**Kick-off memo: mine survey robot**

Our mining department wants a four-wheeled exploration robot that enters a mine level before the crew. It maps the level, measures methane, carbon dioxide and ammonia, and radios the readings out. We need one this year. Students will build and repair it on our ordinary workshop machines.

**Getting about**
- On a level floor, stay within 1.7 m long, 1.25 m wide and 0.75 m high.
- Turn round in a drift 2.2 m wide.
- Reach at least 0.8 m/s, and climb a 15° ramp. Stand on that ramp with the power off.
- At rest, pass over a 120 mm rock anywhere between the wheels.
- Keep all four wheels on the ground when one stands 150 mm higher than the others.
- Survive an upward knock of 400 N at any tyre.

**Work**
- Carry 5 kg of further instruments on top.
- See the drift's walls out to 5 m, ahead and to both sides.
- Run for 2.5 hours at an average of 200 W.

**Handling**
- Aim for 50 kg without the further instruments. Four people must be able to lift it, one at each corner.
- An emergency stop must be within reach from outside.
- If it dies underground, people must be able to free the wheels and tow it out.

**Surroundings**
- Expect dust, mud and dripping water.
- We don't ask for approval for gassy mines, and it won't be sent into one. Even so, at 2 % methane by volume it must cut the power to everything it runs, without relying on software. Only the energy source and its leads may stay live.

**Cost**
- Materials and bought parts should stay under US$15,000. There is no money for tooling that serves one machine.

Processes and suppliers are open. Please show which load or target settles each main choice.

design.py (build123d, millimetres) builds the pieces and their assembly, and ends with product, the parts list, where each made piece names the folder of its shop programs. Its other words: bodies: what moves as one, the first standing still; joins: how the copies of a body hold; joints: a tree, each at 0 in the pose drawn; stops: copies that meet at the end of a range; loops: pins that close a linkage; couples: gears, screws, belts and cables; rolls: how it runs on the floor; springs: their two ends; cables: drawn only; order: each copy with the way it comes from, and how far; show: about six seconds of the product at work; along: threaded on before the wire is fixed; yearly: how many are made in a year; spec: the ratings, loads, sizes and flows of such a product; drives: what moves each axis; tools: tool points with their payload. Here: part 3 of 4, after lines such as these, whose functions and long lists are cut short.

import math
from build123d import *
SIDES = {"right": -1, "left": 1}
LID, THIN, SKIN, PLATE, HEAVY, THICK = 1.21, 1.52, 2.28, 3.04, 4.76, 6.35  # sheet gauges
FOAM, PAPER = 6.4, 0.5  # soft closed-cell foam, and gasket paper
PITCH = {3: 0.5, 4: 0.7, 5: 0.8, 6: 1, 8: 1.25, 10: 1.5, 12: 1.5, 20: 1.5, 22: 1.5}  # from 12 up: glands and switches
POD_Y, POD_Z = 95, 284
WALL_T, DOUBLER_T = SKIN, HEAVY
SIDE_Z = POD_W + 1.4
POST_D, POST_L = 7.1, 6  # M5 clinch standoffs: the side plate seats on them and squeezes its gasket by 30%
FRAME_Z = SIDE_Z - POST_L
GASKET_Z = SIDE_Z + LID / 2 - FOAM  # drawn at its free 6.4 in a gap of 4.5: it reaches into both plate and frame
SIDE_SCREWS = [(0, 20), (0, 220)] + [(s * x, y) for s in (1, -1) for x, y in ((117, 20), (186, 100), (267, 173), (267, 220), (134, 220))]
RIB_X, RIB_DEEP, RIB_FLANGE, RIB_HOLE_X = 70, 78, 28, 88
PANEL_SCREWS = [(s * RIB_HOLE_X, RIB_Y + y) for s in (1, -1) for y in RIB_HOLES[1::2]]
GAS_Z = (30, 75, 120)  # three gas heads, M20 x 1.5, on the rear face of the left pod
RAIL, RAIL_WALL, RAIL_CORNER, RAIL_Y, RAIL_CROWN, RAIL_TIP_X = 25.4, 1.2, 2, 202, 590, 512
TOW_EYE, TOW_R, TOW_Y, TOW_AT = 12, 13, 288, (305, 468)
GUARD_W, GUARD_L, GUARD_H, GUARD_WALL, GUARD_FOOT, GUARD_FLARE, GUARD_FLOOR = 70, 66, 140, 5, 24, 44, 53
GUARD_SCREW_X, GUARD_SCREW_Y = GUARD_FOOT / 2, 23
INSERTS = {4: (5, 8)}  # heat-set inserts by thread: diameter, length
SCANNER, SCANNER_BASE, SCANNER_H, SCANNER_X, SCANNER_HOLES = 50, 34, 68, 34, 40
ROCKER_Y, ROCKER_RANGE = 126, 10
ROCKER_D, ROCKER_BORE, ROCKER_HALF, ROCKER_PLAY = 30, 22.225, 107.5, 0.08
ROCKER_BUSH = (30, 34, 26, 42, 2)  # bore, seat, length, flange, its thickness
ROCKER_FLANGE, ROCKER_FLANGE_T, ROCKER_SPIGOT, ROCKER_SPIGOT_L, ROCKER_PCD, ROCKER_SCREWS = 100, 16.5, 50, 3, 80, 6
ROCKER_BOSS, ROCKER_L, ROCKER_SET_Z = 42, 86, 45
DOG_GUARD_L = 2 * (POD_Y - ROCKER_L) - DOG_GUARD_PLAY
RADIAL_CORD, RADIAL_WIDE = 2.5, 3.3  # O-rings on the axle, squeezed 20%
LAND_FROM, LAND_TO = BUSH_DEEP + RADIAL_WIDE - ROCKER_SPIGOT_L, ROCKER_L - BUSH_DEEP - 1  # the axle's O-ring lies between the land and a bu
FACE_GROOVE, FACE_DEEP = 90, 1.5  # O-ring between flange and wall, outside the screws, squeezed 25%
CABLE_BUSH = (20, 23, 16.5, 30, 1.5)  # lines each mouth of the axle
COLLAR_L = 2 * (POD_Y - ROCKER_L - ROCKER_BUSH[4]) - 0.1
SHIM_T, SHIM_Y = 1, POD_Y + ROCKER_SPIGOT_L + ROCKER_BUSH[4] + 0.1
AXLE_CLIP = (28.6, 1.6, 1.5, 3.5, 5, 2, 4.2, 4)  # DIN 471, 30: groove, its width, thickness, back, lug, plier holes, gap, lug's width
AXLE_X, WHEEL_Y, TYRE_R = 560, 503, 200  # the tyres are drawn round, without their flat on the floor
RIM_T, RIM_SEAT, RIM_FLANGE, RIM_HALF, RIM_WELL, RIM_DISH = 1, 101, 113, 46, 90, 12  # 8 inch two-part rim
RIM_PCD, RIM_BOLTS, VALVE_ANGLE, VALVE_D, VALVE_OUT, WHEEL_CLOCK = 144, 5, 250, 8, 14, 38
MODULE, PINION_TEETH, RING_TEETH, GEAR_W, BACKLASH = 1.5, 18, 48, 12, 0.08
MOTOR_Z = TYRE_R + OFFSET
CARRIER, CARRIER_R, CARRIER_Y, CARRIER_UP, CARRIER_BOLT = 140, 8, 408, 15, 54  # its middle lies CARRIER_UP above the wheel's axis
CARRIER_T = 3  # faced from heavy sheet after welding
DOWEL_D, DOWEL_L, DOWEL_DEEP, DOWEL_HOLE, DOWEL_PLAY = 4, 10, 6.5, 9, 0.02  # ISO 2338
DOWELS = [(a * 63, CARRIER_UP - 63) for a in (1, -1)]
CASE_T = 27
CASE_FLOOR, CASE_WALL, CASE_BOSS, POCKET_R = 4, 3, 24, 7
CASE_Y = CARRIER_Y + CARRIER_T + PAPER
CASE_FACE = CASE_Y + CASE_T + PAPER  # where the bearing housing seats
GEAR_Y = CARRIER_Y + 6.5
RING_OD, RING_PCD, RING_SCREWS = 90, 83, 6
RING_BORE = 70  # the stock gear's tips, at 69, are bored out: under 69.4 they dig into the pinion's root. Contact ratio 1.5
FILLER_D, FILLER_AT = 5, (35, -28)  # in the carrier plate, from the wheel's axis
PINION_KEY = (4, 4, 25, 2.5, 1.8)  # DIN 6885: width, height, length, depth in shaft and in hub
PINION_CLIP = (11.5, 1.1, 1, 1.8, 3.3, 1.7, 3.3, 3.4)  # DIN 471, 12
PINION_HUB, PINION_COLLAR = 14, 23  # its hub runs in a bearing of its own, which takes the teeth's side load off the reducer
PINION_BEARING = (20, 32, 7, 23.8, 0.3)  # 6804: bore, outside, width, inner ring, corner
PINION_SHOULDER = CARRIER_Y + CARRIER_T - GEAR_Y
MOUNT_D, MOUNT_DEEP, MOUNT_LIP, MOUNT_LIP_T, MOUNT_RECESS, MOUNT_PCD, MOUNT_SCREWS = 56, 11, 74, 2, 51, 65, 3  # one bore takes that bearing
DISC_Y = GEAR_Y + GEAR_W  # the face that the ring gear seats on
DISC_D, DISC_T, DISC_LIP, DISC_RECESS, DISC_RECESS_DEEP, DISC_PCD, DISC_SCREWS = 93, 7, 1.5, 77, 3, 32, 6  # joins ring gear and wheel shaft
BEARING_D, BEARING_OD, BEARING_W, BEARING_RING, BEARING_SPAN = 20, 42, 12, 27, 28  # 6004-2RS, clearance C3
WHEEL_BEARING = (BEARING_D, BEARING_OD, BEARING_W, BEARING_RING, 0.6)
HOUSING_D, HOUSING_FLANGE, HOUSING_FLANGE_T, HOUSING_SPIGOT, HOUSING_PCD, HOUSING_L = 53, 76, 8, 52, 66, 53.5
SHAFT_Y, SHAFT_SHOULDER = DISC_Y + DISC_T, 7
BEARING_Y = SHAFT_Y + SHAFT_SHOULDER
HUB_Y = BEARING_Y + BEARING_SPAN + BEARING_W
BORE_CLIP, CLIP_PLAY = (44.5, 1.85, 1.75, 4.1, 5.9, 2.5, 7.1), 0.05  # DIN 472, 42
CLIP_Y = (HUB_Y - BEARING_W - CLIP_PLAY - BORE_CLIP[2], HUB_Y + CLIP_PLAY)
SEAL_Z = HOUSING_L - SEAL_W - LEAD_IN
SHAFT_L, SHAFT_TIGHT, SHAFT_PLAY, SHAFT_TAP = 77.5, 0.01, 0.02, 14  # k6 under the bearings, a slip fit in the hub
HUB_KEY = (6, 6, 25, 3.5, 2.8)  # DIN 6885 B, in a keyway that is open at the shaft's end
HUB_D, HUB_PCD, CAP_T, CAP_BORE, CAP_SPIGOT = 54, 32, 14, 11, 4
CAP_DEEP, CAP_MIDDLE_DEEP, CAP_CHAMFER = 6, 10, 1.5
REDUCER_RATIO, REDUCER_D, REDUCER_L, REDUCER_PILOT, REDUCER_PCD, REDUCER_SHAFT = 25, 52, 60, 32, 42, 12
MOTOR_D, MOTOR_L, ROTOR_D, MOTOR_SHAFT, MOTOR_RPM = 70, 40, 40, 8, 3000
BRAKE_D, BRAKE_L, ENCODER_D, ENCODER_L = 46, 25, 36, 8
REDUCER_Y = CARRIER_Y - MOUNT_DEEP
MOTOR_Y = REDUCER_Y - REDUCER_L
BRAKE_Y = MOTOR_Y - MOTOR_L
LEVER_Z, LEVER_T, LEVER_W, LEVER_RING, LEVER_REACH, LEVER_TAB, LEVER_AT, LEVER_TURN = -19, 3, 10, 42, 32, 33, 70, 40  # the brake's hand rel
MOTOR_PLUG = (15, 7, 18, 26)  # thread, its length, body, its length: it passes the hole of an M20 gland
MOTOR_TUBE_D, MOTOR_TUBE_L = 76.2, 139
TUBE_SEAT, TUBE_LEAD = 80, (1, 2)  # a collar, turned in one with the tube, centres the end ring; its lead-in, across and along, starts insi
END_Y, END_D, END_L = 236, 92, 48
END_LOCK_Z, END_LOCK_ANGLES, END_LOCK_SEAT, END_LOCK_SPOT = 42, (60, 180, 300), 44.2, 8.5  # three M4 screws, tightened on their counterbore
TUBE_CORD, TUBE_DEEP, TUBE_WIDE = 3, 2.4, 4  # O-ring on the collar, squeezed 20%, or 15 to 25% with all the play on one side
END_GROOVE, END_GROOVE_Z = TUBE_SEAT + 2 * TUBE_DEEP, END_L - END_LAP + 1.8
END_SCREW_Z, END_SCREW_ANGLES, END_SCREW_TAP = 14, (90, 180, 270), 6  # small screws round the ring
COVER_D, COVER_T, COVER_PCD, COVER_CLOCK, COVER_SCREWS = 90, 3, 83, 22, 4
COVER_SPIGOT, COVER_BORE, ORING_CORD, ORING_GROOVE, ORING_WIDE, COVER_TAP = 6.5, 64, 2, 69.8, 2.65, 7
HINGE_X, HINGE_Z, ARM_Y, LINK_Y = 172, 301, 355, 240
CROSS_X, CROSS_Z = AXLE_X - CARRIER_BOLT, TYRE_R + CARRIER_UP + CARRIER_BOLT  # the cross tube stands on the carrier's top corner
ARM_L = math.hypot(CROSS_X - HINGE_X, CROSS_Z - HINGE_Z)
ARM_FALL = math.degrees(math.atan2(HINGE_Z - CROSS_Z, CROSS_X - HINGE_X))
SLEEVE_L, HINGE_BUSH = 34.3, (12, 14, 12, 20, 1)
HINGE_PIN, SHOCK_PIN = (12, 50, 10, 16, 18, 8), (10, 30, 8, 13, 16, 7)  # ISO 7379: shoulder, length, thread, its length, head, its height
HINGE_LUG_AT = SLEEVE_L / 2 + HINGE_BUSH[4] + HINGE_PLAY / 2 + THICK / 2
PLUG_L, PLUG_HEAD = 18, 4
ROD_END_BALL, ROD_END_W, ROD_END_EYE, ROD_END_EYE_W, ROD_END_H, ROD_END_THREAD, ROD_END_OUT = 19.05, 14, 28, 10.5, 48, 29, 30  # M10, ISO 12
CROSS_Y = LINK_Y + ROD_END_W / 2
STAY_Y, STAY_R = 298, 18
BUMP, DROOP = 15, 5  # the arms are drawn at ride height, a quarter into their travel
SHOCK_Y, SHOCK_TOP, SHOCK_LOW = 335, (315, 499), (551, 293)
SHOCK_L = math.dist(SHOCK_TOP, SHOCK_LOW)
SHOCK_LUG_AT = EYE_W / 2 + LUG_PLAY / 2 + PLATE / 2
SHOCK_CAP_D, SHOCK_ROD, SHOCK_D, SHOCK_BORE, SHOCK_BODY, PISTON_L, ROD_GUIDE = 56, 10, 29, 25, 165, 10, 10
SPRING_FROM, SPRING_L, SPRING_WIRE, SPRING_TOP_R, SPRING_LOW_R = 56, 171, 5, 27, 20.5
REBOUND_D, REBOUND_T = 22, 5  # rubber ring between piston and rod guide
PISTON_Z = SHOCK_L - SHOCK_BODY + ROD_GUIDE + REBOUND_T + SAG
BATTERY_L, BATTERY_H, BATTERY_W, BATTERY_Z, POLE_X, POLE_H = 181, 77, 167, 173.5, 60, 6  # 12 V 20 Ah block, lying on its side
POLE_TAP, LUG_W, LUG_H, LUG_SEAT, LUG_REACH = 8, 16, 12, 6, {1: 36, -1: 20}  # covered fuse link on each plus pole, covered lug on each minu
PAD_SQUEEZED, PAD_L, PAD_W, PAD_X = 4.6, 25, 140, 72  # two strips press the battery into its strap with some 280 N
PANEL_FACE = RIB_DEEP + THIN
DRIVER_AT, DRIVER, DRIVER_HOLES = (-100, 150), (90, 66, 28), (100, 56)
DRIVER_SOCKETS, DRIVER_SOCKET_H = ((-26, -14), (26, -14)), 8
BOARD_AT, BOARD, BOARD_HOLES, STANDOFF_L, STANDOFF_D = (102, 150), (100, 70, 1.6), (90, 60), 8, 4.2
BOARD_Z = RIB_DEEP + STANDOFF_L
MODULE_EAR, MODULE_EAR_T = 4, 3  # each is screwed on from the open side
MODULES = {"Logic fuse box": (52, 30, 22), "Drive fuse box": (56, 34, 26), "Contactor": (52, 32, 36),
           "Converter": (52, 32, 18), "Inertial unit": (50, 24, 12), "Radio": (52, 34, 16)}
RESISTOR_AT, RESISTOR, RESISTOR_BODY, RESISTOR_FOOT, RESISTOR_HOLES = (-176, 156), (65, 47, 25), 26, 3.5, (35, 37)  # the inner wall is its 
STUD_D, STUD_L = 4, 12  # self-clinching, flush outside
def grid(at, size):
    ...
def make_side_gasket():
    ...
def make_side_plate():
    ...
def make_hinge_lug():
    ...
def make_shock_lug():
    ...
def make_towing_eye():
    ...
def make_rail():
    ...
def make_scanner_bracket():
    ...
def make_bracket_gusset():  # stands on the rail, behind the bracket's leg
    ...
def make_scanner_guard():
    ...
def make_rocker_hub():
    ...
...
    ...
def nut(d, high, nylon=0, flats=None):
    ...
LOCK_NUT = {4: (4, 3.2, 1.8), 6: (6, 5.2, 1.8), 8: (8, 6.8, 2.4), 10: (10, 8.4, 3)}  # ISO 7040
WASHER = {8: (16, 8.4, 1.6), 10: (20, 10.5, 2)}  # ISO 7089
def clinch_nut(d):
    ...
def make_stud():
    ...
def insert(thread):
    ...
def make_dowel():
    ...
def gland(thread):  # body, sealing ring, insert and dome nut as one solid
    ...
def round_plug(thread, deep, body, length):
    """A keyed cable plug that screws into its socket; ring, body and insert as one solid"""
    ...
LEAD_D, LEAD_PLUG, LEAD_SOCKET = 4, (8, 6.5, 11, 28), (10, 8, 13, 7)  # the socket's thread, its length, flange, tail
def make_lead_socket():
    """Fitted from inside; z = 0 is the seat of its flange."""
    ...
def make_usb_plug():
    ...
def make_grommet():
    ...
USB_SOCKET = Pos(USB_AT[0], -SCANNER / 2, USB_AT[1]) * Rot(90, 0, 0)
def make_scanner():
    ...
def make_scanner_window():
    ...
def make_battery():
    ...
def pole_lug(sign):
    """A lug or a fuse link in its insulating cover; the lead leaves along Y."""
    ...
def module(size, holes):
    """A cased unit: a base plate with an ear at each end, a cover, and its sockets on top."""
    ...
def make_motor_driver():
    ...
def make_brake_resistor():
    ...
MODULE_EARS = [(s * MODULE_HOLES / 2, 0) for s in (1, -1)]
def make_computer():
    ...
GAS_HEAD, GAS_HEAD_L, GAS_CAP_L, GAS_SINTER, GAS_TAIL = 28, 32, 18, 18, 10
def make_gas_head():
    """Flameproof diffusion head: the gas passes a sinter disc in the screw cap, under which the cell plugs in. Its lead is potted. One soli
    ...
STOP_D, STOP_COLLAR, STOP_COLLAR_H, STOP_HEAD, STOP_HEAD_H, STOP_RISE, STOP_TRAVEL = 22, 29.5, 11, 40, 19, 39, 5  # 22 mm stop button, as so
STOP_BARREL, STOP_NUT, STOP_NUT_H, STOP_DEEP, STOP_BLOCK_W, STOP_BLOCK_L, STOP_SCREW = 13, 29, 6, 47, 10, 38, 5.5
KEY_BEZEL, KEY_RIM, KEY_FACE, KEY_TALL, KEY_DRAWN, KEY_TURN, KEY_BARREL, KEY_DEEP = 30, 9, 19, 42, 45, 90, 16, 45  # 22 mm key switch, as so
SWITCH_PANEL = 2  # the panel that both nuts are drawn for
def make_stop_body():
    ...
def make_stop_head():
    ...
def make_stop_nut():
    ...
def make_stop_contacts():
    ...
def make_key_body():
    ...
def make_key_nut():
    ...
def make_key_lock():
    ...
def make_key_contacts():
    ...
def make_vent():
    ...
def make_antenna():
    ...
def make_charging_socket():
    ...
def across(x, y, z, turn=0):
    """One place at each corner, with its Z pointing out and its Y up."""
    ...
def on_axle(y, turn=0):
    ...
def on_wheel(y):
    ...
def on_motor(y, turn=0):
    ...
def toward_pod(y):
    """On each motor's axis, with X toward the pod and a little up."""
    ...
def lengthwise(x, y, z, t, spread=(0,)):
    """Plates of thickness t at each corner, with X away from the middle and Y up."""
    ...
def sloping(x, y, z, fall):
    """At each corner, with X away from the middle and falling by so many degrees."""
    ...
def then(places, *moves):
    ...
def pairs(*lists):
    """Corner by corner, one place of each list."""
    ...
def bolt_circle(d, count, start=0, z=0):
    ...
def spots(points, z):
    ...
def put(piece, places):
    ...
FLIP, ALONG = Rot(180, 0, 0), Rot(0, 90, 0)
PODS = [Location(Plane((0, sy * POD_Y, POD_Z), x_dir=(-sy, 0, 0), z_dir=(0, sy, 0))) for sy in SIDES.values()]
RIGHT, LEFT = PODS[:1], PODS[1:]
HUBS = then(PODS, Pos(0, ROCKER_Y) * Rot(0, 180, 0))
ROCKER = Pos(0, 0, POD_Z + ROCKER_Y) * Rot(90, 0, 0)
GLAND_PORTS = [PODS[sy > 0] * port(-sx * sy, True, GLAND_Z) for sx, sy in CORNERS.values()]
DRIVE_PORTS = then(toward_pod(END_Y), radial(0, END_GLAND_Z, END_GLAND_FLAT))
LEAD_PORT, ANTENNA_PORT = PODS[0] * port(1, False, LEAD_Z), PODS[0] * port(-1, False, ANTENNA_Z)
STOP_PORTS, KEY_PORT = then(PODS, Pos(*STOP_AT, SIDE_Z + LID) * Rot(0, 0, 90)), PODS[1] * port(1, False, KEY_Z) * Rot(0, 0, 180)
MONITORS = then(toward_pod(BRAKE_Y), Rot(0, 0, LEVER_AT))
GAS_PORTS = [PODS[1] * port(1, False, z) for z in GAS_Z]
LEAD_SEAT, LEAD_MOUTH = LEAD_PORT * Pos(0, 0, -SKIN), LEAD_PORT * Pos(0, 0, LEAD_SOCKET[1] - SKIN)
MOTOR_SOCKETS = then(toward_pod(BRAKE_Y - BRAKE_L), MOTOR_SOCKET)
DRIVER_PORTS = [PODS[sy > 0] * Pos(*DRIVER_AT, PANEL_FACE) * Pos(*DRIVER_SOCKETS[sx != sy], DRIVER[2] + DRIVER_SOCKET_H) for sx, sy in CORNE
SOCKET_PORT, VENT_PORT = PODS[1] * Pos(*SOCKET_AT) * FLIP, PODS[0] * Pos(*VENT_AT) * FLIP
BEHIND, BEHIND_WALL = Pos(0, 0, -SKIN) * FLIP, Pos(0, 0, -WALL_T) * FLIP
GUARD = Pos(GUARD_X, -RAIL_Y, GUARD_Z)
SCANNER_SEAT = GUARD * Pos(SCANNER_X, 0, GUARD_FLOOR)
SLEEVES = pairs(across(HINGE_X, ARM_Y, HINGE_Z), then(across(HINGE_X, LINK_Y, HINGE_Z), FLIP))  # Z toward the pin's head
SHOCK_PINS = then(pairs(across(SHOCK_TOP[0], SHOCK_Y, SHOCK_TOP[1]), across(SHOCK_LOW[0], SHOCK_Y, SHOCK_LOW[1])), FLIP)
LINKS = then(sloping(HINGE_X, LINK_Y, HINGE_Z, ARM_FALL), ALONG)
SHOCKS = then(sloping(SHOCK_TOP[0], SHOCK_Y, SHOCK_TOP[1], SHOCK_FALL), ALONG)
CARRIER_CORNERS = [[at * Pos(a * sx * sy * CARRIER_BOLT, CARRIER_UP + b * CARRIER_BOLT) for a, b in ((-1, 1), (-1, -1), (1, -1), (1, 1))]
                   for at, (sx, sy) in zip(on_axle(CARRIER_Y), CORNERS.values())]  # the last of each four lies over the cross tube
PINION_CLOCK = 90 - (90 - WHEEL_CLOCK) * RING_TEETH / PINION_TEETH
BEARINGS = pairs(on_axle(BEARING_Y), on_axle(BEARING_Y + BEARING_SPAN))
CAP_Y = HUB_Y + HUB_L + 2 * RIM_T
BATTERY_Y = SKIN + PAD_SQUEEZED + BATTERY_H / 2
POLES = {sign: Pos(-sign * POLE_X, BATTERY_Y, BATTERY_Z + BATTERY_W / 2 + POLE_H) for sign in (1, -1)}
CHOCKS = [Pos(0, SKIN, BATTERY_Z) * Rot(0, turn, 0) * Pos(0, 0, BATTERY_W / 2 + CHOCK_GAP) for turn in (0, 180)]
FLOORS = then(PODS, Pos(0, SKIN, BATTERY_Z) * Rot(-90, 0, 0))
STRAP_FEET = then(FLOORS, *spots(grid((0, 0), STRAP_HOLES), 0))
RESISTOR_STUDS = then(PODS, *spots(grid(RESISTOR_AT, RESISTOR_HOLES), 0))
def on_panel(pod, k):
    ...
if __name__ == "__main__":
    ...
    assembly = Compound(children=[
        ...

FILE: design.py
        *put(make_side_gasket(), then(PODS, Pos(0, 0, GASKET_Z))),  # Side gasket
        *put(make_side_plate(), then(PODS, Pos(0, 0, SIDE_Z))),  # Side plate
        *put(sleeve(POST_D, 5, POST_L, 0), then(PODS, *spots(SIDE_SCREWS, FRAME_Z))),  # Frame standoff
        *put(screw("button", 5, 8), then(PODS, *spots(SIDE_SCREWS, SIDE_Z + LID))),  # Side plate screw, thread lock
        *put(make_rail(), [Pos(0, sy * RAIL_Y, RAIL_CROWN - RAIL / 2) for sy in SIDES.values()]),  # Rail
        *put(make_hinge_lug(), lengthwise(HINGE_X, 0, HINGE_Z, THICK, [y + s * HINGE_LUG_AT for y in (ARM_Y, LINK_Y) for s in (1, -1)])),  # Hinge lug
        *put(make_shock_lug(), lengthwise(SHOCK_TOP[0], SHOCK_Y, SHOCK_TOP[1], PLATE, (SHOCK_LUG_AT, -SHOCK_LUG_AT))),  # Shock lug
        *put(make_towing_eye(), lengthwise(TOW_AT[0], TOW_Y, TOW_AT[1], THICK)),  # Towing eye

        *put(make_scanner_bracket(), [GUARD * Pos(GUARD_FOOT, 0)]),  # Scanner bracket
        *put(make_bracket_gusset(), [GUARD * Pos(GUARD_FOOT, PLATE / 2) * Rot(90, 0, 0)]),  # Bracket gusset
        *put(make_scanner_guard(), [GUARD]),  # Scanner guard
        *put(insert(4), [GUARD * Pos(GUARD_SCREW_X, s * GUARD_SCREW_Y, INSERTS[4][1]) for s in (1, -1)]),  # Guard insert
        *put(screw("button", 4, 10), [GUARD * Pos(GUARD_SCREW_X, s * GUARD_SCREW_Y, -PLATE) * FLIP for s in (1, -1)]),  # Guard screw, nylon patch
        *put(make_scanner(), [SCANNER_SEAT]),  # Laser scanner
        *put(make_scanner_window(), [SCANNER_SEAT * Pos(0, 0, SCANNER_BASE)]),  # Scanner window
        *put(screw("button", 3, 12), [GUARD * Pos(SCANNER_X + s * SCANNER_HOLES / 2, 0, GUARD_FLOOR - GUARD_WALL) * FLIP for s in (1, -1)]),  # Scanner screw, nylon patch

        *put(make_rocker_hub(), HUBS),  # Rocker hub
        *put(flanged_bush(*ROCKER_BUSH), then(HUBS, Pos(0, 0, ROCKER_L), Pos(0, 0, -ROCKER_SPIGOT_L) * FLIP)),  # Rocker bush
        *put(o_ring(ROCKER_D, RADIAL_CORD), then(HUBS, Pos(0, 0, LAND_FROM - RADIAL_WIDE / 2))),  # Axle O-ring
        *put(o_ring(FACE_GROOVE, ORING_CORD), then(HUBS, Pos(0, 0, FACE_DEEP - ORING_CORD / 2))),  # Flange O-ring
        *put(screw("socket", 6, 16), then(then(HUBS, *bolt_circle(ROCKER_PCD, ROCKER_SCREWS, z=-WALL_T - DOUBLER_T)), FLIP)),  # Rocker hub screw, thread lock
        *put(make_rocker_axle(), [ROCKER]),  # Rocker axle
        *put(screw("set", 6, 8), then(HUBS[:1], radial(270, ROCKER_SET_Z, (ROCKER_D - ROCKER_PLAY) / 2 + 8))),  # Axle set screw, thread lock
        *put(flanged_bush(*CABLE_BUSH), then(PODS, Pos(0, ROCKER_Y, ROCKER_HALF - POD_Y))),  # Cable bush
        *put(make_dog_guard(), [ROCKER * Pos(0, 0, -DOG_GUARD_L / 2)]),  # Dog guard
        *put(make_thrust_collar(), [ROCKER * Pos(0, 0, -COLLAR_L / 2)]),  # Thrust collar
        *put(sleeve(ROCKER_BUSH[3], ROCKER_D + 0.1, SHIM_T, 0), then(PODS, Pos(0, ROCKER_Y, SHIM_Y - POD_Y))),  # Axle shim
        *put(shaft_circlip(*AXLE_CLIP), then(PODS, Pos(0, ROCKER_Y, SHIM_Y + SHIM_T + 0.05 - POD_Y))),  # Axle circlip

        *put(make_hinge_sleeve(), then(SLEEVES, Pos(0, 0, -SLEEVE_L / 2))),  # Hinge sleeve
        *put(flanged_bush(*HINGE_BUSH), then(SLEEVES, Pos(0, 0, SLEEVE_L / 2), FLIP * Pos(0, 0, SLEEVE_L / 2))),  # Hinge bush
        *put(shoulder_screw(*HINGE_PIN), then(SLEEVES, Pos(0, 0, -HINGE_PIN[1] / 2))),  # Hinge pin
        *put(sleeve(*WASHER[10], 0), then(SLEEVES, FLIP * Pos(0, 0, HINGE_PIN[1] / 2))),  # Hinge washer
        *put(nut(*LOCK_NUT[10]), then(SLEEVES, FLIP * Pos(0, 0, HINGE_PIN[1] / 2 + WASHER[10][2]))),  # Hinge nut
        *put(make_arm_tube(), sloping(HINGE_X, ARM_Y, HINGE_Z, ARM_FALL)),  # Arm tube
        *put(make_link_tube(), sloping(HINGE_X, LINK_Y, HINGE_Z, ARM_FALL)),  # Link tube
        *put(make_link_plug(), then(LINKS, Pos(0, 0, ARM_L - ROD_END_OUT) * FLIP)),  # Link plug
        *put(make_cross_plug(), across(CROSS_X, CROSS_Y, CROSS_Z)),  # Cross plug
        *put(nut(10, 5), then(LINKS, Pos(0, 0, ARM_L - ROD_END_OUT))),  # Rod end nut
        *put(make_rod_end_body(), then(LINKS, Pos(0, 0, ARM_L))),  # Rod end
        *put(make_rod_end_ball(), then(LINKS, Pos(0, 0, ARM_L))),  # Rod end ball
        *put(screw("socket", 10, 30), then(across(CROSS_X, CROSS_Y - ROD_END_W, CROSS_Z), FLIP)),  # Rod end bolt, thread lock
        *put(make_cross_tube(), across(CROSS_X, CROSS_Y + PLUG_HEAD, CROSS_Z)),  # Cross tube
        *put(make_carrier_plug(), then(across(CROSS_X, CARRIER_Y, CROSS_Z), FLIP)),  # Carrier plug
        *put(make_cross_stay(), lengthwise(AXLE_X, STAY_Y, MOTOR_Z, PLATE)),  # Cross stay
        *put(make_shock_ear(), lengthwise(AXLE_X, SHOCK_Y, MOTOR_Z, PLATE, (SHOCK_LUG_AT, -SHOCK_LUG_AT))),  # Shock ear
        *put(make_motor_tube(), toward_pod(CARRIER_Y - MOTOR_TUBE_L)),  # Motor tube
        *put(make_carrier_plate(), on_axle(CARRIER_Y)),  # Carrier plate

        *put(make_shock_rod(), SHOCKS),  # Shock rod
        *put(make_shock_body(), then(SHOCKS, Pos(0, 0, SHOCK_L) * Rot(0, 180, 0))),  # Shock body
        *put(make_shock_buffer(), then(SHOCKS, Pos(0, 0, SPRING_FROM))),  # Shock buffer
        *put(sleeve(REBOUND_D, SHOCK_ROD, REBOUND_T, 0), then(SHOCKS, Pos(0, 0, PISTON_Z - REBOUND_T))),  # Shock rebound ring
        *put(make_shock_spring(), then(SHOCKS, Pos(0, 0, SPRING_FROM))),  # Shock spring
        *put(shoulder_screw(*SHOCK_PIN), then(SHOCK_PINS, Pos(0, 0, -SHOCK_PIN[1] / 2))),  # Shock pin
        *put(sleeve(*WASHER[8], 0), then(SHOCK_PINS, FLIP * Pos(0, 0, SHOCK_PIN[1] / 2))),  # Shock washer
        *put(nut(*LOCK_NUT[8]), then(SHOCK_PINS, FLIP * Pos(0, 0, SHOCK_PIN[1] / 2 + WASHER[8][2]))),  # Shock nut

        *put(make_reducer_mount(), on_motor(CARRIER_Y)),  # Reducer mount
        *put(screw("button", 4, 6), then(on_motor(CARRIER_Y + CARRIER_T + MOUNT_LIP_T), *bolt_circle(MOUNT_PCD, MOUNT_SCREWS, 90))),  # Mount screw, thread lock
        *put(make_reducer_housing(), on_motor(REDUCER_Y)),  # Reducer housing
        *put(make_reducer_output(), on_motor(REDUCER_Y, PINION_CLOCK)),  # Reducer output
        *put(make_motor_stator(), on_motor(MOTOR_Y)),  # Motor stator
        *put(make_motor_rotor(), on_motor(MOTOR_Y)),  # Motor rotor
        *put(make_heat_pad(), on_motor(MOTOR_Y - MOTOR_L / 2)),  # Heat pad
        *put(make_motor_brake(), on_motor(BRAKE_Y)),  # Motor brake
        *put(make_brake_lever(), then(toward_pod(BRAKE_Y + LEVER_Z), Rot(0, 0, LEVER_AT))),  # Brake lever
        *put(make_brake_release_switch(), MONITORS),  # Brake release switch
        *put(make_motor_encoder(), toward_pod(BRAKE_Y - BRAKE_L)),  # Motor encoder
        *put(screw("button", 4, 20), then(on_motor(CARRIER_Y + CARRIER_T), *bolt_circle(REDUCER_PCD, 4, 45))),  # Reducer screw, thread lock
        *put(parallel_key(*PINION_KEY), then(on_motor(GEAR_Y, PINION_CLOCK), radial(0, (GEAR_W - PINION_HUB) / 2, REDUCER_SHAFT / 2 - PINION_KEY[3]))),  # Pinion key
        *put(make_pinion(), on_motor(GEAR_Y, PINION_CLOCK)),  # Pinion
        *put(outer_ring(*PINION_BEARING), on_motor(GEAR_Y + PINION_SHOULDER - PINION_BEARING[2])),  # Pinion bearing outer ring
        *put(inner_ring(*PINION_BEARING), on_motor(GEAR_Y + PINION_SHOULDER - PINION_BEARING[2])),  # Pinion bearing inner ring
        *put(shaft_circlip(*PINION_CLIP), on_motor(DISC_Y + 0.05, PINION_CLOCK)),  # Pinion circlip
        *put(make_end_ring(), toward_pod(END_Y)),  # End ring
        *put(screw("button", 4, 6), then(toward_pod(END_Y), *[radial(a, END_LOCK_Z, END_LOCK_SEAT) for a in END_LOCK_ANGLES])),  # End ring screw, thread lock

        *put(screw("button", 3, 5), then(toward_pod(END_Y), *[radial(a, END_SCREW_Z, END_D / 2) for a in END_SCREW_ANGLES])),  # Small ring screw, thread lock
        *put(o_ring(TUBE_SEAT - TUBE_CORD + TUBE_DEEP, TUBE_CORD), on_motor(END_Y + END_GROOVE_Z + TUBE_WIDE / 2)),  # Tube O-ring
        *put(make_end_cover(), then(toward_pod(END_Y), Rot(0, 0, COVER_CLOCK))),  # End cover
        *put(o_ring(ORING_GROOVE, ORING_CORD), on_motor(END_Y + ORING_Z + ORING_WIDE / 2)),  # Cover O-ring
        *put(screw("button", 3, 8), then(then(toward_pod(END_Y), *bolt_circle(COVER_PCD, COVER_SCREWS, COVER_CLOCK, -COVER_T)), FLIP)),  # Cover screw, nylon patch

        *put(make_case_gasket(), on_axle(CASE_Y - PAPER)),  # Case gasket
        *put(make_gear_case(), on_axle(CASE_Y)),  # Gear case
        *put(make_housing_gasket(), on_axle(CASE_FACE - PAPER)),  # Housing gasket
        *put(make_dowel(), then(on_axle(CASE_Y), *spots(DOWELS, DOWEL_DEEP - DOWEL_L))),  # Case dowel
        *put(screw("button", 8, 45), then(sum(CARRIER_CORNERS, []), Pos(0, 0, CARRIER_T + PAPER + CASE_T))),  # Case bolt, thread lock
        *put(nut(*LOCK_NUT[8]), then([at for four in CARRIER_CORNERS for at in four[:3]], FLIP)),  # Case nut
        *put(screw("button", FILLER_D, 5), then(on_axle(CARRIER_Y), Pos(*FILLER_AT) * FLIP)),  # Grease filler screw
        *put(make_bearing_housing(), on_axle(CASE_FACE)),  # Bearing housing
        *put(screw("sunk", 5, 12), then(then(on_axle(CASE_Y + CASE_T - CASE_FLOOR), *bolt_circle(HOUSING_PCD, 4, 45)), FLIP)),  # Housing screw, thread lock
        *put(outer_ring(*WHEEL_BEARING), BEARINGS),  # Wheel bearing outer ring
        *put(inner_ring(*WHEEL_BEARING), BEARINGS),  # Wheel bearing inner ring
        *put(make_bearing_spacer(), on_axle(BEARING_Y + BEARING_W)),  # Bearing spacer
        *put(bore_circlip(*BORE_CLIP), pairs(*[on_axle(y) for y in CLIP_Y])),  # Bearing circlip
        *put(make_lip_seal(), on_axle(CASE_FACE + SEAL_Z)),  # Hub seal
        *put(make_wheel_shaft(), on_wheel(SHAFT_Y)),  # Wheel shaft
        *put(make_gear_disc(), on_wheel(DISC_Y)),  # Gear disc
        *put(screw("sunk", 5, 10), then(then(on_wheel(DISC_Y + DISC_RECESS_DEEP), *bolt_circle(DISC_PCD, DISC_SCREWS)), FLIP)),  # Disc screw, thread lock
        *put(make_ring_gear(), on_wheel(GEAR_Y)),  # Ring gear
        *put(screw("sunk", 3, 16), then(on_wheel(SHAFT_Y), *bolt_circle(RING_PCD, RING_SCREWS))),  # Ring gear screw, thread lock
        *put(square_key(*HUB_KEY), then(on_wheel(SHAFT_Y), radial(0, SHAFT_L - HUB_KEY[2] / 2, BEARING_D / 2 - HUB_KEY[3]))),  # Hub key
        *put(make_hub(), on_wheel(HUB_Y)),  # Hub
        *put(make_hub_cap(), on_wheel(CAP_Y)),  # Hub cap
        *put(screw("socket", 6, 20), then(on_wheel(CAP_Y + CAP_T), Pos(0, 0, -CAP_MIDDLE_DEEP), *bolt_circle(HUB_PCD, 4, 45, -CAP_DEEP))),  # Hub screw, thread lock

        *put(make_tyre(), on_wheel(WHEEL_Y)),  # Tyre
        *put(rim_half(RIM_DISH), on_wheel(WHEEL_Y)),  # Outer rim half
        *put(rim_half(-RIM_DISH), then(on_wheel(WHEEL_Y), FLIP)),  # Inner rim half
        *put(make_valve(), then(on_wheel(WHEEL_Y), VALVE_AT)),  # Tyre valve
        *put(screw("hexagon", 6, 12), then(on_wheel(WHEEL_Y + RIM_T), *bolt_circle(RIM_PCD, RIM_BOLTS))),  # Rim bolt
        *put(nut(*LOCK_NUT[6]), then(then(on_wheel(WHEEL_Y - RIM_T), *bolt_circle(RIM_PCD, RIM_BOLTS)), FLIP)),  # Rim nut

        *put(make_battery_pad(), then(FLOORS, Pos(PAD_X, 0), Pos(-PAD_X, 0))),  # Battery pad
        *put(make_battery_chock(), then(PODS, *CHOCKS)),  # Battery chock
        *put(make_battery(), then(PODS, Pos(0, BATTERY_Y, BATTERY_Z))),  # Battery
        *put(make_battery_strap(), then(PODS, Pos(0, SKIN, BATTERY_Z))),  # Battery strap
        *put(clinch_nut(5), then(STRAP_FEET, Pos(0, 0, THIN))),  # Strap nut
        *put(screw("button", 5, 10), then(STRAP_FEET, BEHIND)),  # Strap screw
        *put(pole_lug(1), then(PODS, POLES[1])),  # Battery fuse
        *put(pole_lug(-1), then(PODS, POLES[-1])),  # Battery lug
        *put(screw("button", 5, 12), then(then(PODS, *POLES.values()), Pos(0, 0, LUG_SEAT))),  # Pole screw, nylon patch
        *put(make_equipment_panel(), then(PODS, Pos(0, 0, RIB_DEEP))),  # Equipment panel
        *put(clinch_nut(5), then(then(PODS, *spots(PANEL_SCREWS, RIB_DEEP - THIN)), FLIP)),  # Rib nut
        *put(screw("button", 5, 8), then(PODS, *spots(PANEL_SCREWS, PANEL_FACE))),  # Panel screw, thread lock
        *put(make_grommet(), then(PODS, Pos(0, ROCKER_Y, RIB_DEEP))),  # Panel grommet
        *put(make_motor_driver(), then(PODS, Pos(*DRIVER_AT, PANEL_FACE))),  # Motor driver
        *put(clinch_nut(3), then(then(PODS, *spots(MODULE_SCREWS, RIB_DEEP)), FLIP)),  # Module nut
        *put(screw("button", 3, 8), then(PODS, *spots(MODULE_SCREWS, PANEL_FACE + MODULE_EAR_T))),  # Module screw, nylon patch
        *put(sleeve(STANDOFF_D, 3, STANDOFF_L, 0), then(PODS, *spots(grid(BOARD_AT, BOARD_HOLES), RIB_DEEP))),  # Board standoff
        *put(screw("button", 3, 8), then(PODS, *spots(grid(BOARD_AT, BOARD_HOLES), BOARD_Z + BOARD[2]))),  # Board screw, nylon patch
        *put(make_computer(), then(RIGHT, Pos(*BOARD_AT, BOARD_Z))),  # Computer
        *put(module(MODULES["Converter"], MODULE_EARS), on_panel(RIGHT, 1)),  # Converter
        *put(module(MODULES["Inertial unit"], MODULE_EARS), on_panel(RIGHT, 0)),  # Inertial unit
        *put(module(MODULES["Radio"], MODULE_EARS), on_panel(RIGHT, -1)),  # Radio
        *put(make_control_board(), then(LEFT, Pos(*BOARD_AT, BOARD_Z))),  # Control board
        *put(module(MODULES["Contactor"], MODULE_EARS), on_panel(LEFT, 1)),  # Contactor
        *put(module(MODULES["Drive fuse box"], MODULE_EARS), on_panel(LEFT, 0)),  # Drive fuse box
        *put(module(MODULES["Logic fuse box"], MODULE_EARS), on_panel(LEFT, -1)),  # Logic fuse box
        *put(make_stud(), RESISTOR_STUDS),  # Resistor stud
        *put(make_brake_resistor(), then(PODS, Pos(*RESISTOR_AT, WALL_T))),  # Brake resistor
        *put(nut(*LOCK_NUT[STUD_D]), then(RESISTOR_STUDS, Pos(0, 0, WALL_T + RESISTOR_FOOT))),  # Resistor nut

        *put(make_gas_head(), GAS_PORTS[:1]),  # Methane sensor
        *put(make_gas_head(), GAS_PORTS[1:2]),  # Carbon dioxide sensor
        *put(make_gas_head(), GAS_PORTS[2:]),  # Ammonia sensor
        *put(nut(20, 4, flats=24), then(GAS_PORTS, BEHIND)),  # Sensor nut

        *put(gland(20), pairs(GLAND_PORTS, DRIVE_PORTS)),  # Motor cable gland
        *put(nut(20, 6, flats=26), then(GLAND_PORTS, BEHIND)),  # Motor gland nut
        *put(round_plug(*MOTOR_PLUG), pairs(DRIVER_PORTS, MOTOR_SOCKETS)),  # Motor plug
        *put(make_lead_socket(), [LEAD_SEAT]),  # Scanner lead socket
        *put(nut(LEAD_SOCKET[0], 2.5, flats=12), [LEAD_PORT]),  # Scanner lead nut
        *put(round_plug(*LEAD_PLUG), [LEAD_MOUTH]),  # Scanner lead plug
        *put(make_usb_plug(), [SCANNER_SEAT * USB_SOCKET]),  # Scanner USB plug
        *put(make_antenna(), [ANTENNA_PORT]),  # Antenna
        *put(make_vent(), [VENT_PORT]),  # Pressure vent
        *put(nut(12, 5, flats=18), [ANTENNA_PORT * BEHIND, VENT_PORT * BEHIND_WALL]),  # Small gland nut
        *put(make_stop_body(), STOP_PORTS),  # Emergency stop body
        *put(make_stop_head(), STOP_PORTS),  # Emergency stop button
        *put(make_stop_nut(), then(STOP_PORTS, Pos(0, 0, SWITCH_PANEL - LID))),  # Emergency stop nut
        *put(make_stop_contacts(), STOP_PORTS),  # Emergency stop contacts
        *put(make_key_body(), [KEY_PORT]),  # Main switch
        *put(make_key_lock(), [KEY_PORT * Rot(0, 0, KEY_DRAWN)]),  # Main switch key
        *put(make_key_nut(), [KEY_PORT * Pos(0, 0, SWITCH_PANEL - SKIN)]),  # Main switch nut
        *put(make_key_contacts(), [KEY_PORT]),  # Main switch contacts
        *put(make_charging_socket(), [SOCKET_PORT]),  # Charging socket
        *put(nut(20, 3, flats=23), [SOCKET_PORT * BEHIND_WALL]),  # Socket nut
    ])


# ---------------------------------------------------------------- what each piece is

ALU, STAINLESS, ALLOY, GEAR_STEEL = "aluminium 5052-H32", "stainless steel 304", "aluminium 6061-T6", "alloy steel 42CrMo4"
BRIGHT, POLISHED = "polished aluminium", "polished stainless steel"
MADE = {
    **{name: (ALU, BRIGHT) for name in ("Right belly", "Left belly", "Right wall", "Left wall", "Deck", "Hinge lug", "Shock lug", "Towing eye", "Scanner bracket", "Bracket gusset")},
    **{name: (ALU, "aluminium") for name in ("Rib", "Wall doubler", "Hinge gusset", "Rail doubler", "Side frame", "Side plate", "Equipment panel", "Battery strap", "Battery chock")},
    **{name: (STAINLESS, POLISHED) for name in ("Arm tube", "Link tube", "Cross tube", "Motor tube", "Hinge sleeve", "Link plug", "Cross plug", "Carrier plug", "Cross stay", "Shock ear", "Carrier plate")},
    **{name: (ALLOY, "aluminium") for name in ("Rocker hub", "Gear case", "Bearing housing", "End ring", "Reducer mount", "Gear disc")},
    **{name: (GEAR_STEEL, "steel") for name in ("Wheel shaft", "Pinion")},
    "Rail": (ALLOY, BRIGHT), "Rocker axle": (ALLOY, "dark grey anodised aluminium"), "Thrust collar": (ALLOY, "dark grey anodised aluminium"),
    "Hub": (ALLOY, "dark grey anodised aluminium"), "Hub cap": (ALLOY, "dark grey anodised aluminium"), "Bearing spacer": (ALLOY, "aluminium"),
    **{name: ("acetal (POM)", "black plastic") for name in ("End cover", "Dog guard")},
    **{name: ("foam", "black rubber") for name in ("Side gasket", "Battery pad")},
    **{name: ("card", "dark grey plastic") for name in ("Case gasket", "Housing gasket")},  # oil- and waterproof gasket paper, aramid fibre in NBR
    "Scanner guard": ("PETG", "#e0182d plastic"), "Control board": ("FR4", "green"),
}
STANDARD = {  # a screw that passes plastic or carries current is locked by a nylon patch, not by a liquid
    "Side plate screw, thread lock": "ISO7380 M5x8", "Panel screw, thread lock": "ISO7380 M5x8", "Pole screw, nylon patch": "ISO7380 M5x12",
    "Guard screw, nylon patch": "ISO7380 M4x10", "Reducer screw, thread lock": "ISO7380 M4x20", "Mount screw, thread lock": "ISO7380 M4x6", "Cover screw, nylon patch": "ISO7380 M3x8",
    "Scanner screw, nylon patch": "ISO7380 M3x12", "Ring gear screw, thread lock": "ISO10642 M3x16", "Disc screw, thread lock": "ISO10642 M5x10",
    "Module screw, nylon patch": "ISO7380 M3x8", "Board screw, nylon patch": "ISO7380 M3x8", "Small ring screw, thread lock": "ISO7380 M3x5",
    "Rocker hub screw, thread lock": "ISO4762 M6x16", "Hub screw, thread lock": "ISO4762 M6x20", "Rod end bolt, thread lock": "ISO4762 M10x30",
    "Case bolt, thread lock": "ISO7380 M8x45", "Housing screw, thread lock": "ISO10642 M5x12", "Rim bolt": "ISO4017 M6x12",
    "Axle set screw, thread lock": "ISO4026 M6x8", "End ring screw, thread lock": "ISO7380 M4x6", "Case dowel": "ISO2338 4x10",
    "Guard insert": "INSERT M4x8", "Board standoff": "STANDOFF M3x8", "Frame standoff": "STANDOFF M5x6", "Resistor stud": "STUD M4x12",
    "Rib nut": "CLINCH M5", "Deck nut": "CLINCH M5", "Nose nut": "CLINCH M5", "Strap nut": "CLINCH M5", "Module nut": "CLINCH M3",
    "Resistor nut": "ISO10511 M4", "Rim nut": "ISO7040 M6", "Shock nut": "ISO7040 M8", "Case nut": "ISO7040 M8", "Hinge nut": "ISO7040 M10", "Rod end nut": "ISO4035 M10",
    "Shock washer": "ISO7089 M8", "Hinge washer": "ISO7089 M10",
    "Wheel bearing outer ring": "BEARING 6004", "Wheel bearing inner ring": "BEARING 6004", "Pinion bearing outer ring": "BEARING 6804", "Pinion bearing inner ring": "BEARING 6804",
    "Cover O-ring": "ORING 69x2", "Tube O-ring": "ORING 79x3", "Axle O-ring": "ORING 30x2.5", "Flange O-ring": "ORING 90x2",
}


def thread(d, start, end, male=False, at=(0, 0), pitch=None):
    return {"male": male, "d": d, "pitch": pitch or PITCH[d], "from": [*at, start], "to": [*at, end]}


def unit(name, material, finish, grams, *threads):
    return {"bought": name, "material": material, "finish": finish, "grams": grams, **({"threads": list(threads)} if threads else {})}


def plug_thread(at, deep, d):
    """The fine thread of a socket whose mouth lies at that place."""
    return {"male": False, "d": d, "pitch": 1, "from": list(at.position), "to": list((at * Pos(0, 0, -deep)).position)}


def cased(name, finish, grams, *threads):
    return unit(name, "aluminium", finish, grams, *threads)


def gas_head(name):
    return unit(f"{name}, analogue output 0.4 to 2 V, under 0.2 V on a fault and while it warms up; plug-in cell in a flameproof head (Ex d I) with sinter cap, sealing ring and potted lead, M20 x 1.5",
                STAINLESS, "stainless steel", 110, thread(20, 0, -GAS_TAIL, True))


def sealing_screw(length, grams):
    return unit(f"self-sealing button head screw M5 x {length}, O-ring under the head, nylon patch", STAINLESS, "stainless steel", grams, thread(5, 0, -length, True))


WHEEL = "pneumatic wheel 16 x 4.80-8, turf tyre with inner tube on a two-part steel rim, 150 kg"
SHOCK = "coil-over shock absorber with bump and rebound buffers, 334 between eyes of 10, stroke 85; progressive compression spring, wire 5, free length 196, rate 3.6 N/mm"
GEAR_MOTOR = ("planetary gearbox 52 mm 25:1, 15 N m rated, 22 peak, with brushless motor 70 mm 24 V 170 W 3000 rpm 0.55 N m, thermistor, "
              "spring brake 0.5 N m with latching hand release and sealed release-monitoring microswitch, and encoder 500 ppr")
LEAD_PANEL = "circular connector M8 A, 4 pins, panel, rear mount, 30 V, 3 A, with a USB-A lead"
LIDAR = "laser scanner 240 degrees, 0.36 degree steps, 5.6 m, 5 V 2.5 W, USB"
ROD_END = "rod end M10, male, right-hand, bore 10, 14 kN, with grease nipple"
STOP = "emergency stop button 22 mm, 40 mm head, twist release, 1 NC"
KEY = "panel key switch 22 mm, 2 positions, maintained, 1 NO"
BOUGHT = {
    "Tyre": unit(WHEEL, "rubber", "#2b2a2c rubber", 2080), "Tyre valve": unit(WHEEL, "rubber", "black rubber", 10),
    "Outer rim half": unit(WHEEL, "steel DC01", "#c4161f paint", 500), "Inner rim half": unit(WHEEL, "steel DC01", "#c4161f paint", 500),
    "Shock rod": unit(SHOCK, "steel", "chrome", 185), "Shock body": unit(SHOCK, "steel", "chrome", 230),
    "Shock buffer": unit(SHOCK, "rubber", "black rubber", 30), "Shock rebound ring": unit(SHOCK, "rubber", "black rubber", 2), "Shock spring": unit(SHOCK, "spring steel", "black paint", 350),
    "Reducer housing": unit(GEAR_MOTOR, "steel", "blackened steel", 380, *[thread(4, 0, -10, at=polar(REDUCER_PCD / 2, 45 + 90 * k)) for k in range(4)]),
    "Reducer output": unit(GEAR_MOTOR, "hardened steel", "steel", 240), "Motor stator": unit(GEAR_MOTOR, "steel and copper", "black paint", 400),
    "Motor rotor": unit(GEAR_MOTOR, "hardened steel", "steel", 130), "Motor brake": unit(GEAR_MOTOR, "steel", "zinc steel", 185), "Brake lever": unit(GEAR_MOTOR, "steel", "red paint", 22),
    "Brake release switch": unit(GEAR_MOTOR, "PBT-GF30", "black plastic", 2),
    "Motor encoder": unit(GEAR_MOTOR, "PBT-GF30", "black plastic", 25, plug_thread(MOTOR_SOCKET, MOTOR_PLUG[1] + 1, MOTOR_PLUG[0])),
    "Heat pad": unit("thermal gap pad 224 x 36 x 2, 3 W/mK, one face self-adhesive, the other a slip film", "silicone", "grey rubber", 42),
    "Motor plug": unit("keyed round cable plug M15 x 1, 3 power contacts of 15 A and 12 signal contacts", "PA6", "black plastic", 14, thread(MOTOR_PLUG[0], 0, -MOTOR_PLUG[1], True, pitch=1)),
    "Ring gear": unit(f"internal spur gear, module 1.5, 48 teeth, 90 x 12, steel C45; reworked by its supplier: tips bored to {RING_BORE} H9 and deburred, {RING_SCREWS} M3 on {RING_PCD}",
                      "steel C45", "bright steel", 205, *[thread(3, 0, GEAR_W, at=polar(RING_PCD / 2, 360 * k / RING_SCREWS)) for k in range(RING_SCREWS)]),
    "Rod end": unit(ROD_END, "zinc steel", "zinc steel", 37, thread(10, -ROD_END_H, ROD_END_THREAD - ROD_END_H, True)), "Rod end ball": unit(ROD_END, "bearing steel", "chrome", 17),
    "Hinge pin": unit("shoulder screw 12 x 50, M10, ISO 7379, stainless", STAINLESS, "stainless steel", 67, thread(10, -3, -HINGE_PIN[3], True)),
    "Shock pin": unit("shoulder screw 10 x 30, M8, ISO 7379, stainless", STAINLESS, "stainless steel", 33, thread(8, -2.8, -SHOCK_PIN[3], True)),
    "Hinge bush": unit("flanged plain bush 12 x 14 x 12, flange 20, plastic", "filled pa6 with solid lubricant", "dark grey plastic", 1),
    "Rocker bush": unit("flanged plain bush 30 x 34 x 26, flange 42, plastic", "filled pa6 with solid lubricant", "dark grey plastic", 9),
    "Axle shim": unit("shim ring DIN 988 30 x 42 x 1", STAINLESS, "stainless steel", 5),
    "Axle circlip": unit("shaft circlip DIN 471 30 x 1.5, groove 28.6 x 1.6", "spring steel", "blackened spring steel", 3),
    "Pinion circlip": unit("shaft circlip DIN 471 12 x 1, groove 11.5 x 1.1", "spring steel", "blackened spring steel", 0.5),
    "Bearing circlip": unit("bore circlip DIN 472 42 x 1.75, groove 44.5 x 1.85", "spring steel", "blackened spring steel", 5),
    "Hub seal": unit("rotary shaft seal 30 x 47 x 7, type A, nbr", "rubber", "black rubber", 16),
    "Hub key": unit("square-ended parallel key DIN6885 B 6 x 6 x 25, steel C45", "steel C45", "bright steel", 7),
    "Pinion key": unit("parallel key DIN6885 A 4 x 4 x 25, steel C45", "steel C45", "bright steel", 3),
    "Laser scanner": unit(LIDAR, "PC", "black plastic", 130, *[thread(3, 0, 9, at=(s * SCANNER_HOLES / 2, 0)) for s in (1, -1)]), "Scanner window": unit(LIDAR, "PC", "#0c0c12 plastic", 30),
    "Battery": unit("lithium iron phosphate battery 12.8 V 20 Ah, with protection board (40 A) and thermistor", "ABS", "#1f4fa8 plastic", 2300,
                    *[thread(5, BATTERY_W / 2 + POLE_H, BATTERY_W / 2 + POLE_H - POLE_TAP, at=(s * POLE_X, 0)) for s in (1, -1)]),
    "Battery fuse": unit("bolt-down fuse 40 A 58 V in an insulated terminal holder, M5", "PA6", "red plastic", 18),
    "Battery lug": unit("cable lug 6 mm2 in an insulating boot, M5", "PA6", "black plastic", 7),
    "Strap screw": sealing_screw(10, 2.3), "Deck screw": sealing_screw(8, 2), "Nose screw": sealing_screw(8, 2), "Grease filler screw": sealing_screw(5, 1.6),
    "Cable bush": unit("flanged plain bush 20 x 23 x 16.5, flange 30, plastic", "filled pa6 with solid lubricant", "dark grey plastic", 3),
    "Motor driver": cased("dual brushless motor driver 24 V, 2 x 15 A, with encoder, thermistor and two interlock inputs, brake outputs, brake chopper, enable input (24 V to ground, off when open) and serial link", "black paint", 240,
                          *[plug_thread(Pos(*at, DRIVER[2] + DRIVER_SOCKET_H), DRIVER_SOCKET_H, MOTOR_PLUG[0]) for at in DRIVER_SOCKETS]),
    "Brake resistor": cased("aluminium-clad resistor 4.7 ohm, rated for 100 W on a heat sink, with leads", "gold anodised aluminium", 115),
    "Computer": unit("single-board computer 5 V 12 W, with heat sink", "FR4", "green", 90),
    "Converter": cased("isolated DC-DC converter 18 to 36 V in, 5 V 5 A out", "aluminium", 50),
    "Inertial unit": cased("inertial measurement unit, USB, 5 V 0.3 W", "orange paint", 20),
    "Radio": cased("data radio 900 MHz, USB, 5 V 3 W, with antenna socket", "aluminium", 40),
    "Contactor": cased("sealed DC contactor 50 A, coil 24 V 2 W", "black plastic", 100),
    "Drive fuse box": cased("blade fuse box with negative bar, 58 V: 2 x 20 A", "black plastic", 55),
    "Logic fuse box": cased("blade fuse box with feed-through stud and negative bar, 58 V: 3 A logic, 10 A charge", "black plastic", 35),
    "Methane sensor": gas_head("infrared methane sensor 0 to 5 % by volume, 5 V 0.4 W"),
    "Carbon dioxide sensor": gas_head("infrared carbon dioxide sensor 0 to 5 %, 5 V 0.4 W"),
    "Ammonia sensor": gas_head("electrochemical ammonia sensor 0 to 100 ppm, 5 V 0.01 W"),
    "Sensor nut": unit("gland locknut M20 x 1.5, brass", "brass, nickel plated", "nickel", 6, thread(20, 0, 4)),
    "Pressure vent": unit("membrane vent M12 x 1.5, with sealing ring, IP68", "PA6", "light grey plastic", 3, thread(12, 0, -10, True)),
    "Panel grommet": unit("slit rubber grommet for a 30 mm hole, 30 x 24, 1.5 mm panel", "rubber", "black rubber", 4) | {"flexible": True},
    "Motor cable gland": unit("cable gland M20 x 1.5, cable 7 to 13 mm, nylon, IP68", "PA6", "light grey plastic", 13, thread(20, 0, -8, True)),
    "Motor gland nut": unit("gland locknut M20 x 1.5, nylon", "PA6", "light grey plastic", 2, thread(20, 0, 6)),
    "Scanner lead socket": unit(LEAD_PANEL, "brass, nickel plated", "nickel", 6, thread(LEAD_SOCKET[0], 0, LEAD_SOCKET[1], True, pitch=0.75), thread(LEAD_PLUG[0], 1, LEAD_SOCKET[1], pitch=1)),
    "Scanner lead nut": unit("panel nut M10 x 0.75", "brass, nickel plated", "nickel", 1, thread(LEAD_SOCKET[0], 0, 2.5, pitch=0.75)),
    "Scanner lead plug": unit("circular cable plug M8 A, 4 pins, straight, moulded on a 4 mm cable", "PA6", "black plastic", 6, thread(LEAD_PLUG[0], 0, -LEAD_PLUG[1], True, pitch=1)),
    "Scanner USB plug": unit("USB plug, mini-B, angled, moulded on a 4 mm cable", "PVC", "black plastic", 4),
    "Small gland nut": unit("gland locknut M12 x 1.5, nylon", "PA6", "light grey plastic", 1, thread(12, 0, 5)),
    "Antenna": unit("low-profile antenna 900 MHz, M12 stud, IP67", "ASA", "black plastic", 35, thread(12, 0, -10, True)),
    "Emergency stop body": unit(STOP, "PA6", "yellow plastic", 14, thread(22, -STOP_BARREL, -0.5, True)), "Emergency stop button": unit(STOP, "PA6", "red plastic", 14),
    "Emergency stop nut": unit(STOP, "PA6", "grey plastic", 4, thread(22, -SWITCH_PANEL - STOP_NUT_H, -SWITCH_PANEL)), "Emergency stop contacts": unit(STOP, "PA6", "grey plastic", 17),
    "Main switch": unit(KEY, "PA6", "black plastic", 12, thread(22, -SWITCH_PANEL, -KEY_BARREL, True)), "Main switch key": unit(KEY, "zinc alloy", "chrome", 24),
    "Main switch nut": unit(KEY, "PA6", "grey plastic", 2.5, thread(22, -SWITCH_PANEL, -SWITCH_PANEL - 5)), "Main switch contacts": unit(KEY, "PA6", "grey plastic", 20),
    "Charging socket": unit("round panel socket M20 x 1, 2 female contacts, 10 A, IP67 under its screw cap", "zinc alloy, nickel plated", "nickel", 30, thread(20, 0, -12, True, pitch=1)),
    "Socket nut": unit("panel nut M20 x 1", "brass, nickel plated", "nickel", 3, thread(20, 0, 3, pitch=1)),
}
PIECES = {name: {"folder": name.lower().replace(" ", "_"), "material": material, "finish": finish} for name, (material, finish) in MADE.items()}
PIECES |= {name: {"bought": size, "finish": "blackened steel" if name.startswith(("Hub screw", "Ring gear screw", "Disc screw")) else "stainless steel"} if size.startswith("ISO") else {"bought": size} for name, size in STANDARD.items()}
PIECES |= BOUGHT

# ---------------------------------------------------------------- how the pieces belong together

PER = {"Hinge lug": 4, "Shock lug": 2, "Hinge sleeve": 2, "Hinge bush": 4, "Hinge pin": 2, "Hinge washer": 2, "Hinge nut": 2, "Shock ear": 2,
       "Shock pin": 2, "Shock washer": 2, "Shock nut": 2, "Reducer screw, thread lock": 4, "End ring screw, thread lock": len(END_LOCK_ANGLES), "Cover screw, nylon patch": COVER_SCREWS, "Case dowel": 2, "Case bolt, thread lock": 4, "Case nut": 3,
       "Housing screw, thread lock": 4, "Wheel bearing outer ring": 2, "Wheel bearing inner ring": 2, "Ring gear screw, thread lock": RING_SCREWS, "Hub screw, thread lock": 5, "Rim bolt": RIM_BOLTS, "Rim nut": RIM_BOLTS,
       "Mount screw, thread lock": MOUNT_SCREWS, "Disc screw, thread lock": DISC_SCREWS, "Small ring screw, thread lock": len(END_SCREW_ANGLES), "Bearing circlip": 2, "Motor plug": 2,
       "Motor cable gland": 2, "Rib": 2, "Hinge gusset": 4, "Frame standoff": len(SIDE_SCREWS), "Side plate screw, thread lock": len(SIDE_SCREWS), "Rocker bush": 2, "Rocker hub screw, thread lock": ROCKER_SCREWS,
       "Battery pad": 2, "Battery chock": 2, "Strap nut": 4, "Strap screw": 4, "Pole screw, nylon patch": 2, "Rib nut": 4, "Panel screw, thread lock": 4, "Module nut": len(MODULE_SCREWS), "Module screw, nylon patch": len(MODULE_SCREWS), "Board standoff": 4, "Board screw, nylon patch": 4,
       "Guard insert": 2, "Guard screw, nylon patch": 2, "Scanner screw, nylon patch": 2, "Deck nut": 4, "Deck screw": 4, "Rail doubler": 2, "Resistor stud": 4, "Resistor nut": 4, "Sensor nut": len(GAS_Z)}  # copies to a corner or a pod, if not one


def of(k, *pieces):
    """The copies of these pieces at corner k, or in pod k."""
    return [f"{piece}-{k * PER.get(piece, 1) + n + 1}" for piece in pieces for n in range(PER.get(piece, 1))]


def step(copies, way=None, travel=30):
    copies = [copies] if isinstance(copies, str) else copies
    return {"put": copies, "from": list(way), "travel": travel} if way else {"put": copies}


def group(name, *steps):
    return {"group": name, "steps": list(steps)}


def axis_of(at, way=1):
    """The direction of a place's own Z."""
    return [round(way * v, 6) for v in Plane(at).z_dir]


BODIES, JOINS, JOINTS, STOPS, LOOPS, COUPLES, SPRINGS, DRIVES, ORDER, LATER = {"right pod": [], "left pod": []}, [], [], [], [], [], [], [], [], []
ABOVE, BELOW, AHEAD, ASTERN, CROSSWISE = (0, 0, 1), (0, 0, -1), (1, 0, 0), (-1, 0, 0), [0, 1, 0]
WHEEL_RATIO = REDUCER_RATIO * RING_TEETH / PINION_TEETH
POD_MODULES = {"right": ["Converter-1", "Inertial unit-1", "Radio-1"], "left": ["Contactor-1", "Drive fuse box-1", "Logic fuse box-1"]}

for k, (side, sy) in enumerate(SIDES.items()):
    out, inward = (0, sy, 0), (0, -sy, 0)
    belly_copy, wall = (f"{side.title()} {piece}-1" for piece in ("belly", "wall"))
    deck, frame, rail, hub, panel, strap, battery, driver = of(k, "Deck", "Side frame", "Rail", "Rocker hub", "Equipment panel", "Battery strap", "Battery", "Motor driver")
    ribs, rib_nuts, bushes, gussets = of(k, "Rib"), of(k, "Rib nut"), of(k, "Rocker bush"), of(k, "Hinge gusset")
    doubler, cable_bush, plate = of(k, "Wall doubler", "Cable bush", "Side plate")
    rail_doublers = of(k, "Rail doubler")
    lugs = [of(c, "Hinge lug", "Shock lug", "Towing eye") for c in (2 * k, 2 * k + 1)]
    BODIES[f"{side} pod"] += [belly_copy, wall, plate, doubler, *gussets, *lugs[0], *lugs[1], *POD_MODULES[side], *of(
        k, "Rail doubler", "Emergency stop body", "Emergency stop nut", "Emergency stop contacts", "Axle O-ring", "Flange O-ring", "Battery fuse", "Battery lug", "Pole screw, nylon patch", "Deck nut", "Deck screw", "Nose nut", "Nose screw", "Brake resistor", "Resistor stud", "Resistor nut",
        "Deck", "Rib", "Side frame", "Side gasket", "Frame standoff", "Side plate screw, thread lock", "Rail", "Rocker hub", "Rocker bush", "Rocker hub screw, thread lock", "Battery pad", "Battery chock", "Battery",
        "Battery strap", "Strap nut", "Strap screw", "Equipment panel", "Rib nut", "Panel screw, thread lock", "Panel grommet", "Motor driver", "Module nut", "Module screw, nylon patch", "Board standoff", "Board screw, nylon patch")]
    # TIG welds, closed all round on the pod's outer seams
    JOINS += [[a, b, "weld"] for a, b in [(wall, belly_copy), (deck, belly_copy), (deck, wall), (frame, belly_copy), (frame, deck), (rail, deck), (doubler, wall), *[(one, other) for one in rail_doublers for other in (deck, belly_copy)],
                                          *[(rib, other) for rib in ribs for other in (wall, doubler, belly_copy, deck)],
                                          *[(one, belly_copy) for one in lugs[0] + lugs[1] + gussets + of(k, "Battery chock")]]]
    JOINS += [[a, b, "press"] for a, b in [*[(n, frame) for n in of(k, "Frame standoff")], *[(n, ribs[j // 2]) for j, n in enumerate(rib_nuts)], (cable_bush, "Rocker axle-1"),
                                           *[(n, panel) for n in of(k, "Board standoff", "Module nut")], *[(b, hub) for b in bushes], *[(n, deck) for n in of(k, "Deck nut")],
                                           *[(n, strap) for n in of(k, "Strap nut")], *[(n, wall) for n in of(k, "Resistor stud")], (*of(k, "Nose nut"), belly_copy)]]
    JOINS += [[*of(k, "Axle circlip"), "Rocker axle-1", "snap"], *[[pad, belly_copy, "glue"] for pad in of(k, "Battery pad")], [*of(k, "Side gasket"), frame, "glue"], [*of(k, "Panel grommet"), panel, "snap"]]
    ORDER += [group(f"{side} frame", step(frame), step(of(k, "Frame standoff"), inward)),
              *[group(f"{side} rib {j + 1}", step(rib), step(rib_nuts[2 * j:2 * j + 2], inward, 10)) for j, rib in enumerate(ribs)],
              group(f"{side} rocker hub", step(hub), step(bushes[0], inward, 45), step(of(k, "Axle O-ring"), out), step(bushes[1], out), step(of(k, "Flange O-ring"), out, 10)),
              group(f"{side} wall", step(wall), step(of(k, "Resistor stud"), inward, 20), step(doubler, out, 15)),
              group(f"{side} deck", step(deck), step(of(k, "Deck nut"), BELOW, 10), step(rail_doublers, BELOW, 10)),
              group(f"{side} strap", step(strap), step(of(k, "Strap nut"), ABOVE, 10)),
              group(f"{side} pod", step(belly_copy), step(of(k, "Nose nut"), ASTERN, 10), step(of(k, "Battery chock") + gussets, ABOVE, 240), step(f"@{side} wall", inward),
                    *[step(f"@{side} rib {j}", ABOVE, 240) for j in (1, 2)], step(f"@{side} deck", ABOVE), step(f"@{side} frame", out),
                    step(lugs[0], (1, 0, 0), 60), step(lugs[1], (-1, 0, 0), 60), step(rail, ABOVE), *[step(one, ABOVE) for one in ("Bracket gusset-1", "Scanner bracket-1")] * (side == "right"),
                    step(f"@{side} rocker hub", inward), step(of(k, "Rocker hub screw, thread lock"), out, 310), step(of(k, "Deck screw"), ABOVE, 15), step(of(k, "Nose screw"), AHEAD, 15),
                    {"put": of(k, "Brake resistor"), "path": [[0, sy * 120, 0], [-sy * 80, 0, 0], [0, sy * 190, 0]]}, step(of(k, "Resistor nut"), out, 310)),
              group(f"{side} panel", step(panel), step(of(k, "Board standoff", "Module nut"), inward, 12), step(of(k, "Panel grommet"), out, 10), step([driver, *POD_MODULES[side]], out, 10),
                    step(of(k, "Module screw, nylon patch"), out, 12), step("Computer-1" if side == "right" else "Control board-1", out, 10), step(of(k, "Board screw, nylon patch"), out, 12))]
    LATER += [step(f"@{side} panel", out, 230), step(of(k, "Panel screw, thread lock"), out, 230), {"put": of(k, "Battery pad"), "path": [[0, 0, 70], [0, sy * 230, 0]]},
              {"put": [battery], "path": [[0, 0, 31], [0, sy * 230, 0]]}, {"put": [f"@{side} strap"], "path": [[0, 0, 85], [0, sy * 220, 0]]}, step(of(k, "Strap screw"), BELOW, 15),
              step([of(c, "Motor plug")[0] for c in (2 * k, 2 * k + 1)], out, 200), step(of(k, "Battery fuse", "Battery lug"), out, 35), step(of(k, "Pole screw, nylon patch"), out, 35),
              step(of(k, "Side gasket"), out, 10), step(f"@{side} side plate", out, 60), step(of(k, "Side plate screw, thread lock"), out, 15)]

GAS_HEADS = of(0, "Methane sensor", "Carbon dioxide sensor", "Ammonia sensor")

BODIES["left pod"] += GAS_HEADS + of(0, "Sensor nut", "Control board",
                                     "Main switch", "Main switch nut", "Main switch contacts", "Charging socket", "Socket nut")
JOINS += [[a, b, "weld"] for a, b in (("Scanner bracket-1", "Rail-1"), ("Bracket gusset-1", "Rail-1"), ("Bracket gusset-1", "Scanner bracket-1"))]
JOINS += [[n, "Scanner guard-1", "press"] for n in of(0, "Guard insert")]  # the inserts are melted in
JOINS += [["Scanner USB plug-1", "Laser scanner-1", "press"]]
JOINTS += [{"name": "rocker", "type": "hinge", "on": "right pod", "moves": "left pod", "at": [0, 0, POD_Z + ROCKER_Y], "axis": CROSSWISE, "range": [-ROCKER_RANGE, ROCKER_RANGE],
            "holds_by": "load", "after": {"front left suspension": BUMP, "rear left suspension": BUMP}}]
BODIES["key"] = ["Main switch key-1"]
BODIES |= {f"{side} stop button": of(k, "Emergency stop button") for k, side in enumerate(SIDES)}
JOINTS += [*[{"name": f"{side} emergency stop", "type": "slide", "on": f"{side} pod", "moves": f"{side} stop button", "at": list(at.position), "axis": axis_of(at, -1),
              "range": [0, STOP_TRAVEL], "holds_by": of(k, "Emergency stop button", "Emergency stop body")} for k, (side, at) in enumerate(zip(SIDES, STOP_PORTS))],
           {"name": "key", "type": "hinge", "on": "left pod", "moves": "key", "at": list(KEY_PORT.position), "axis": axis_of(KEY_PORT),
            "range": [-KEY_TURN, 0], "holds_by": ["Main switch key-1", "Main switch-1"]}]
STOPS += [{"joint": "rocker", "at": s * ROCKER_RANGE, "between": ["Rocker hub-1", "Rocker hub-2"]} for s in (1, -1)]
TO_LEFT, TO_RIGHT = (0, 1, 0), (0, -1, 0)
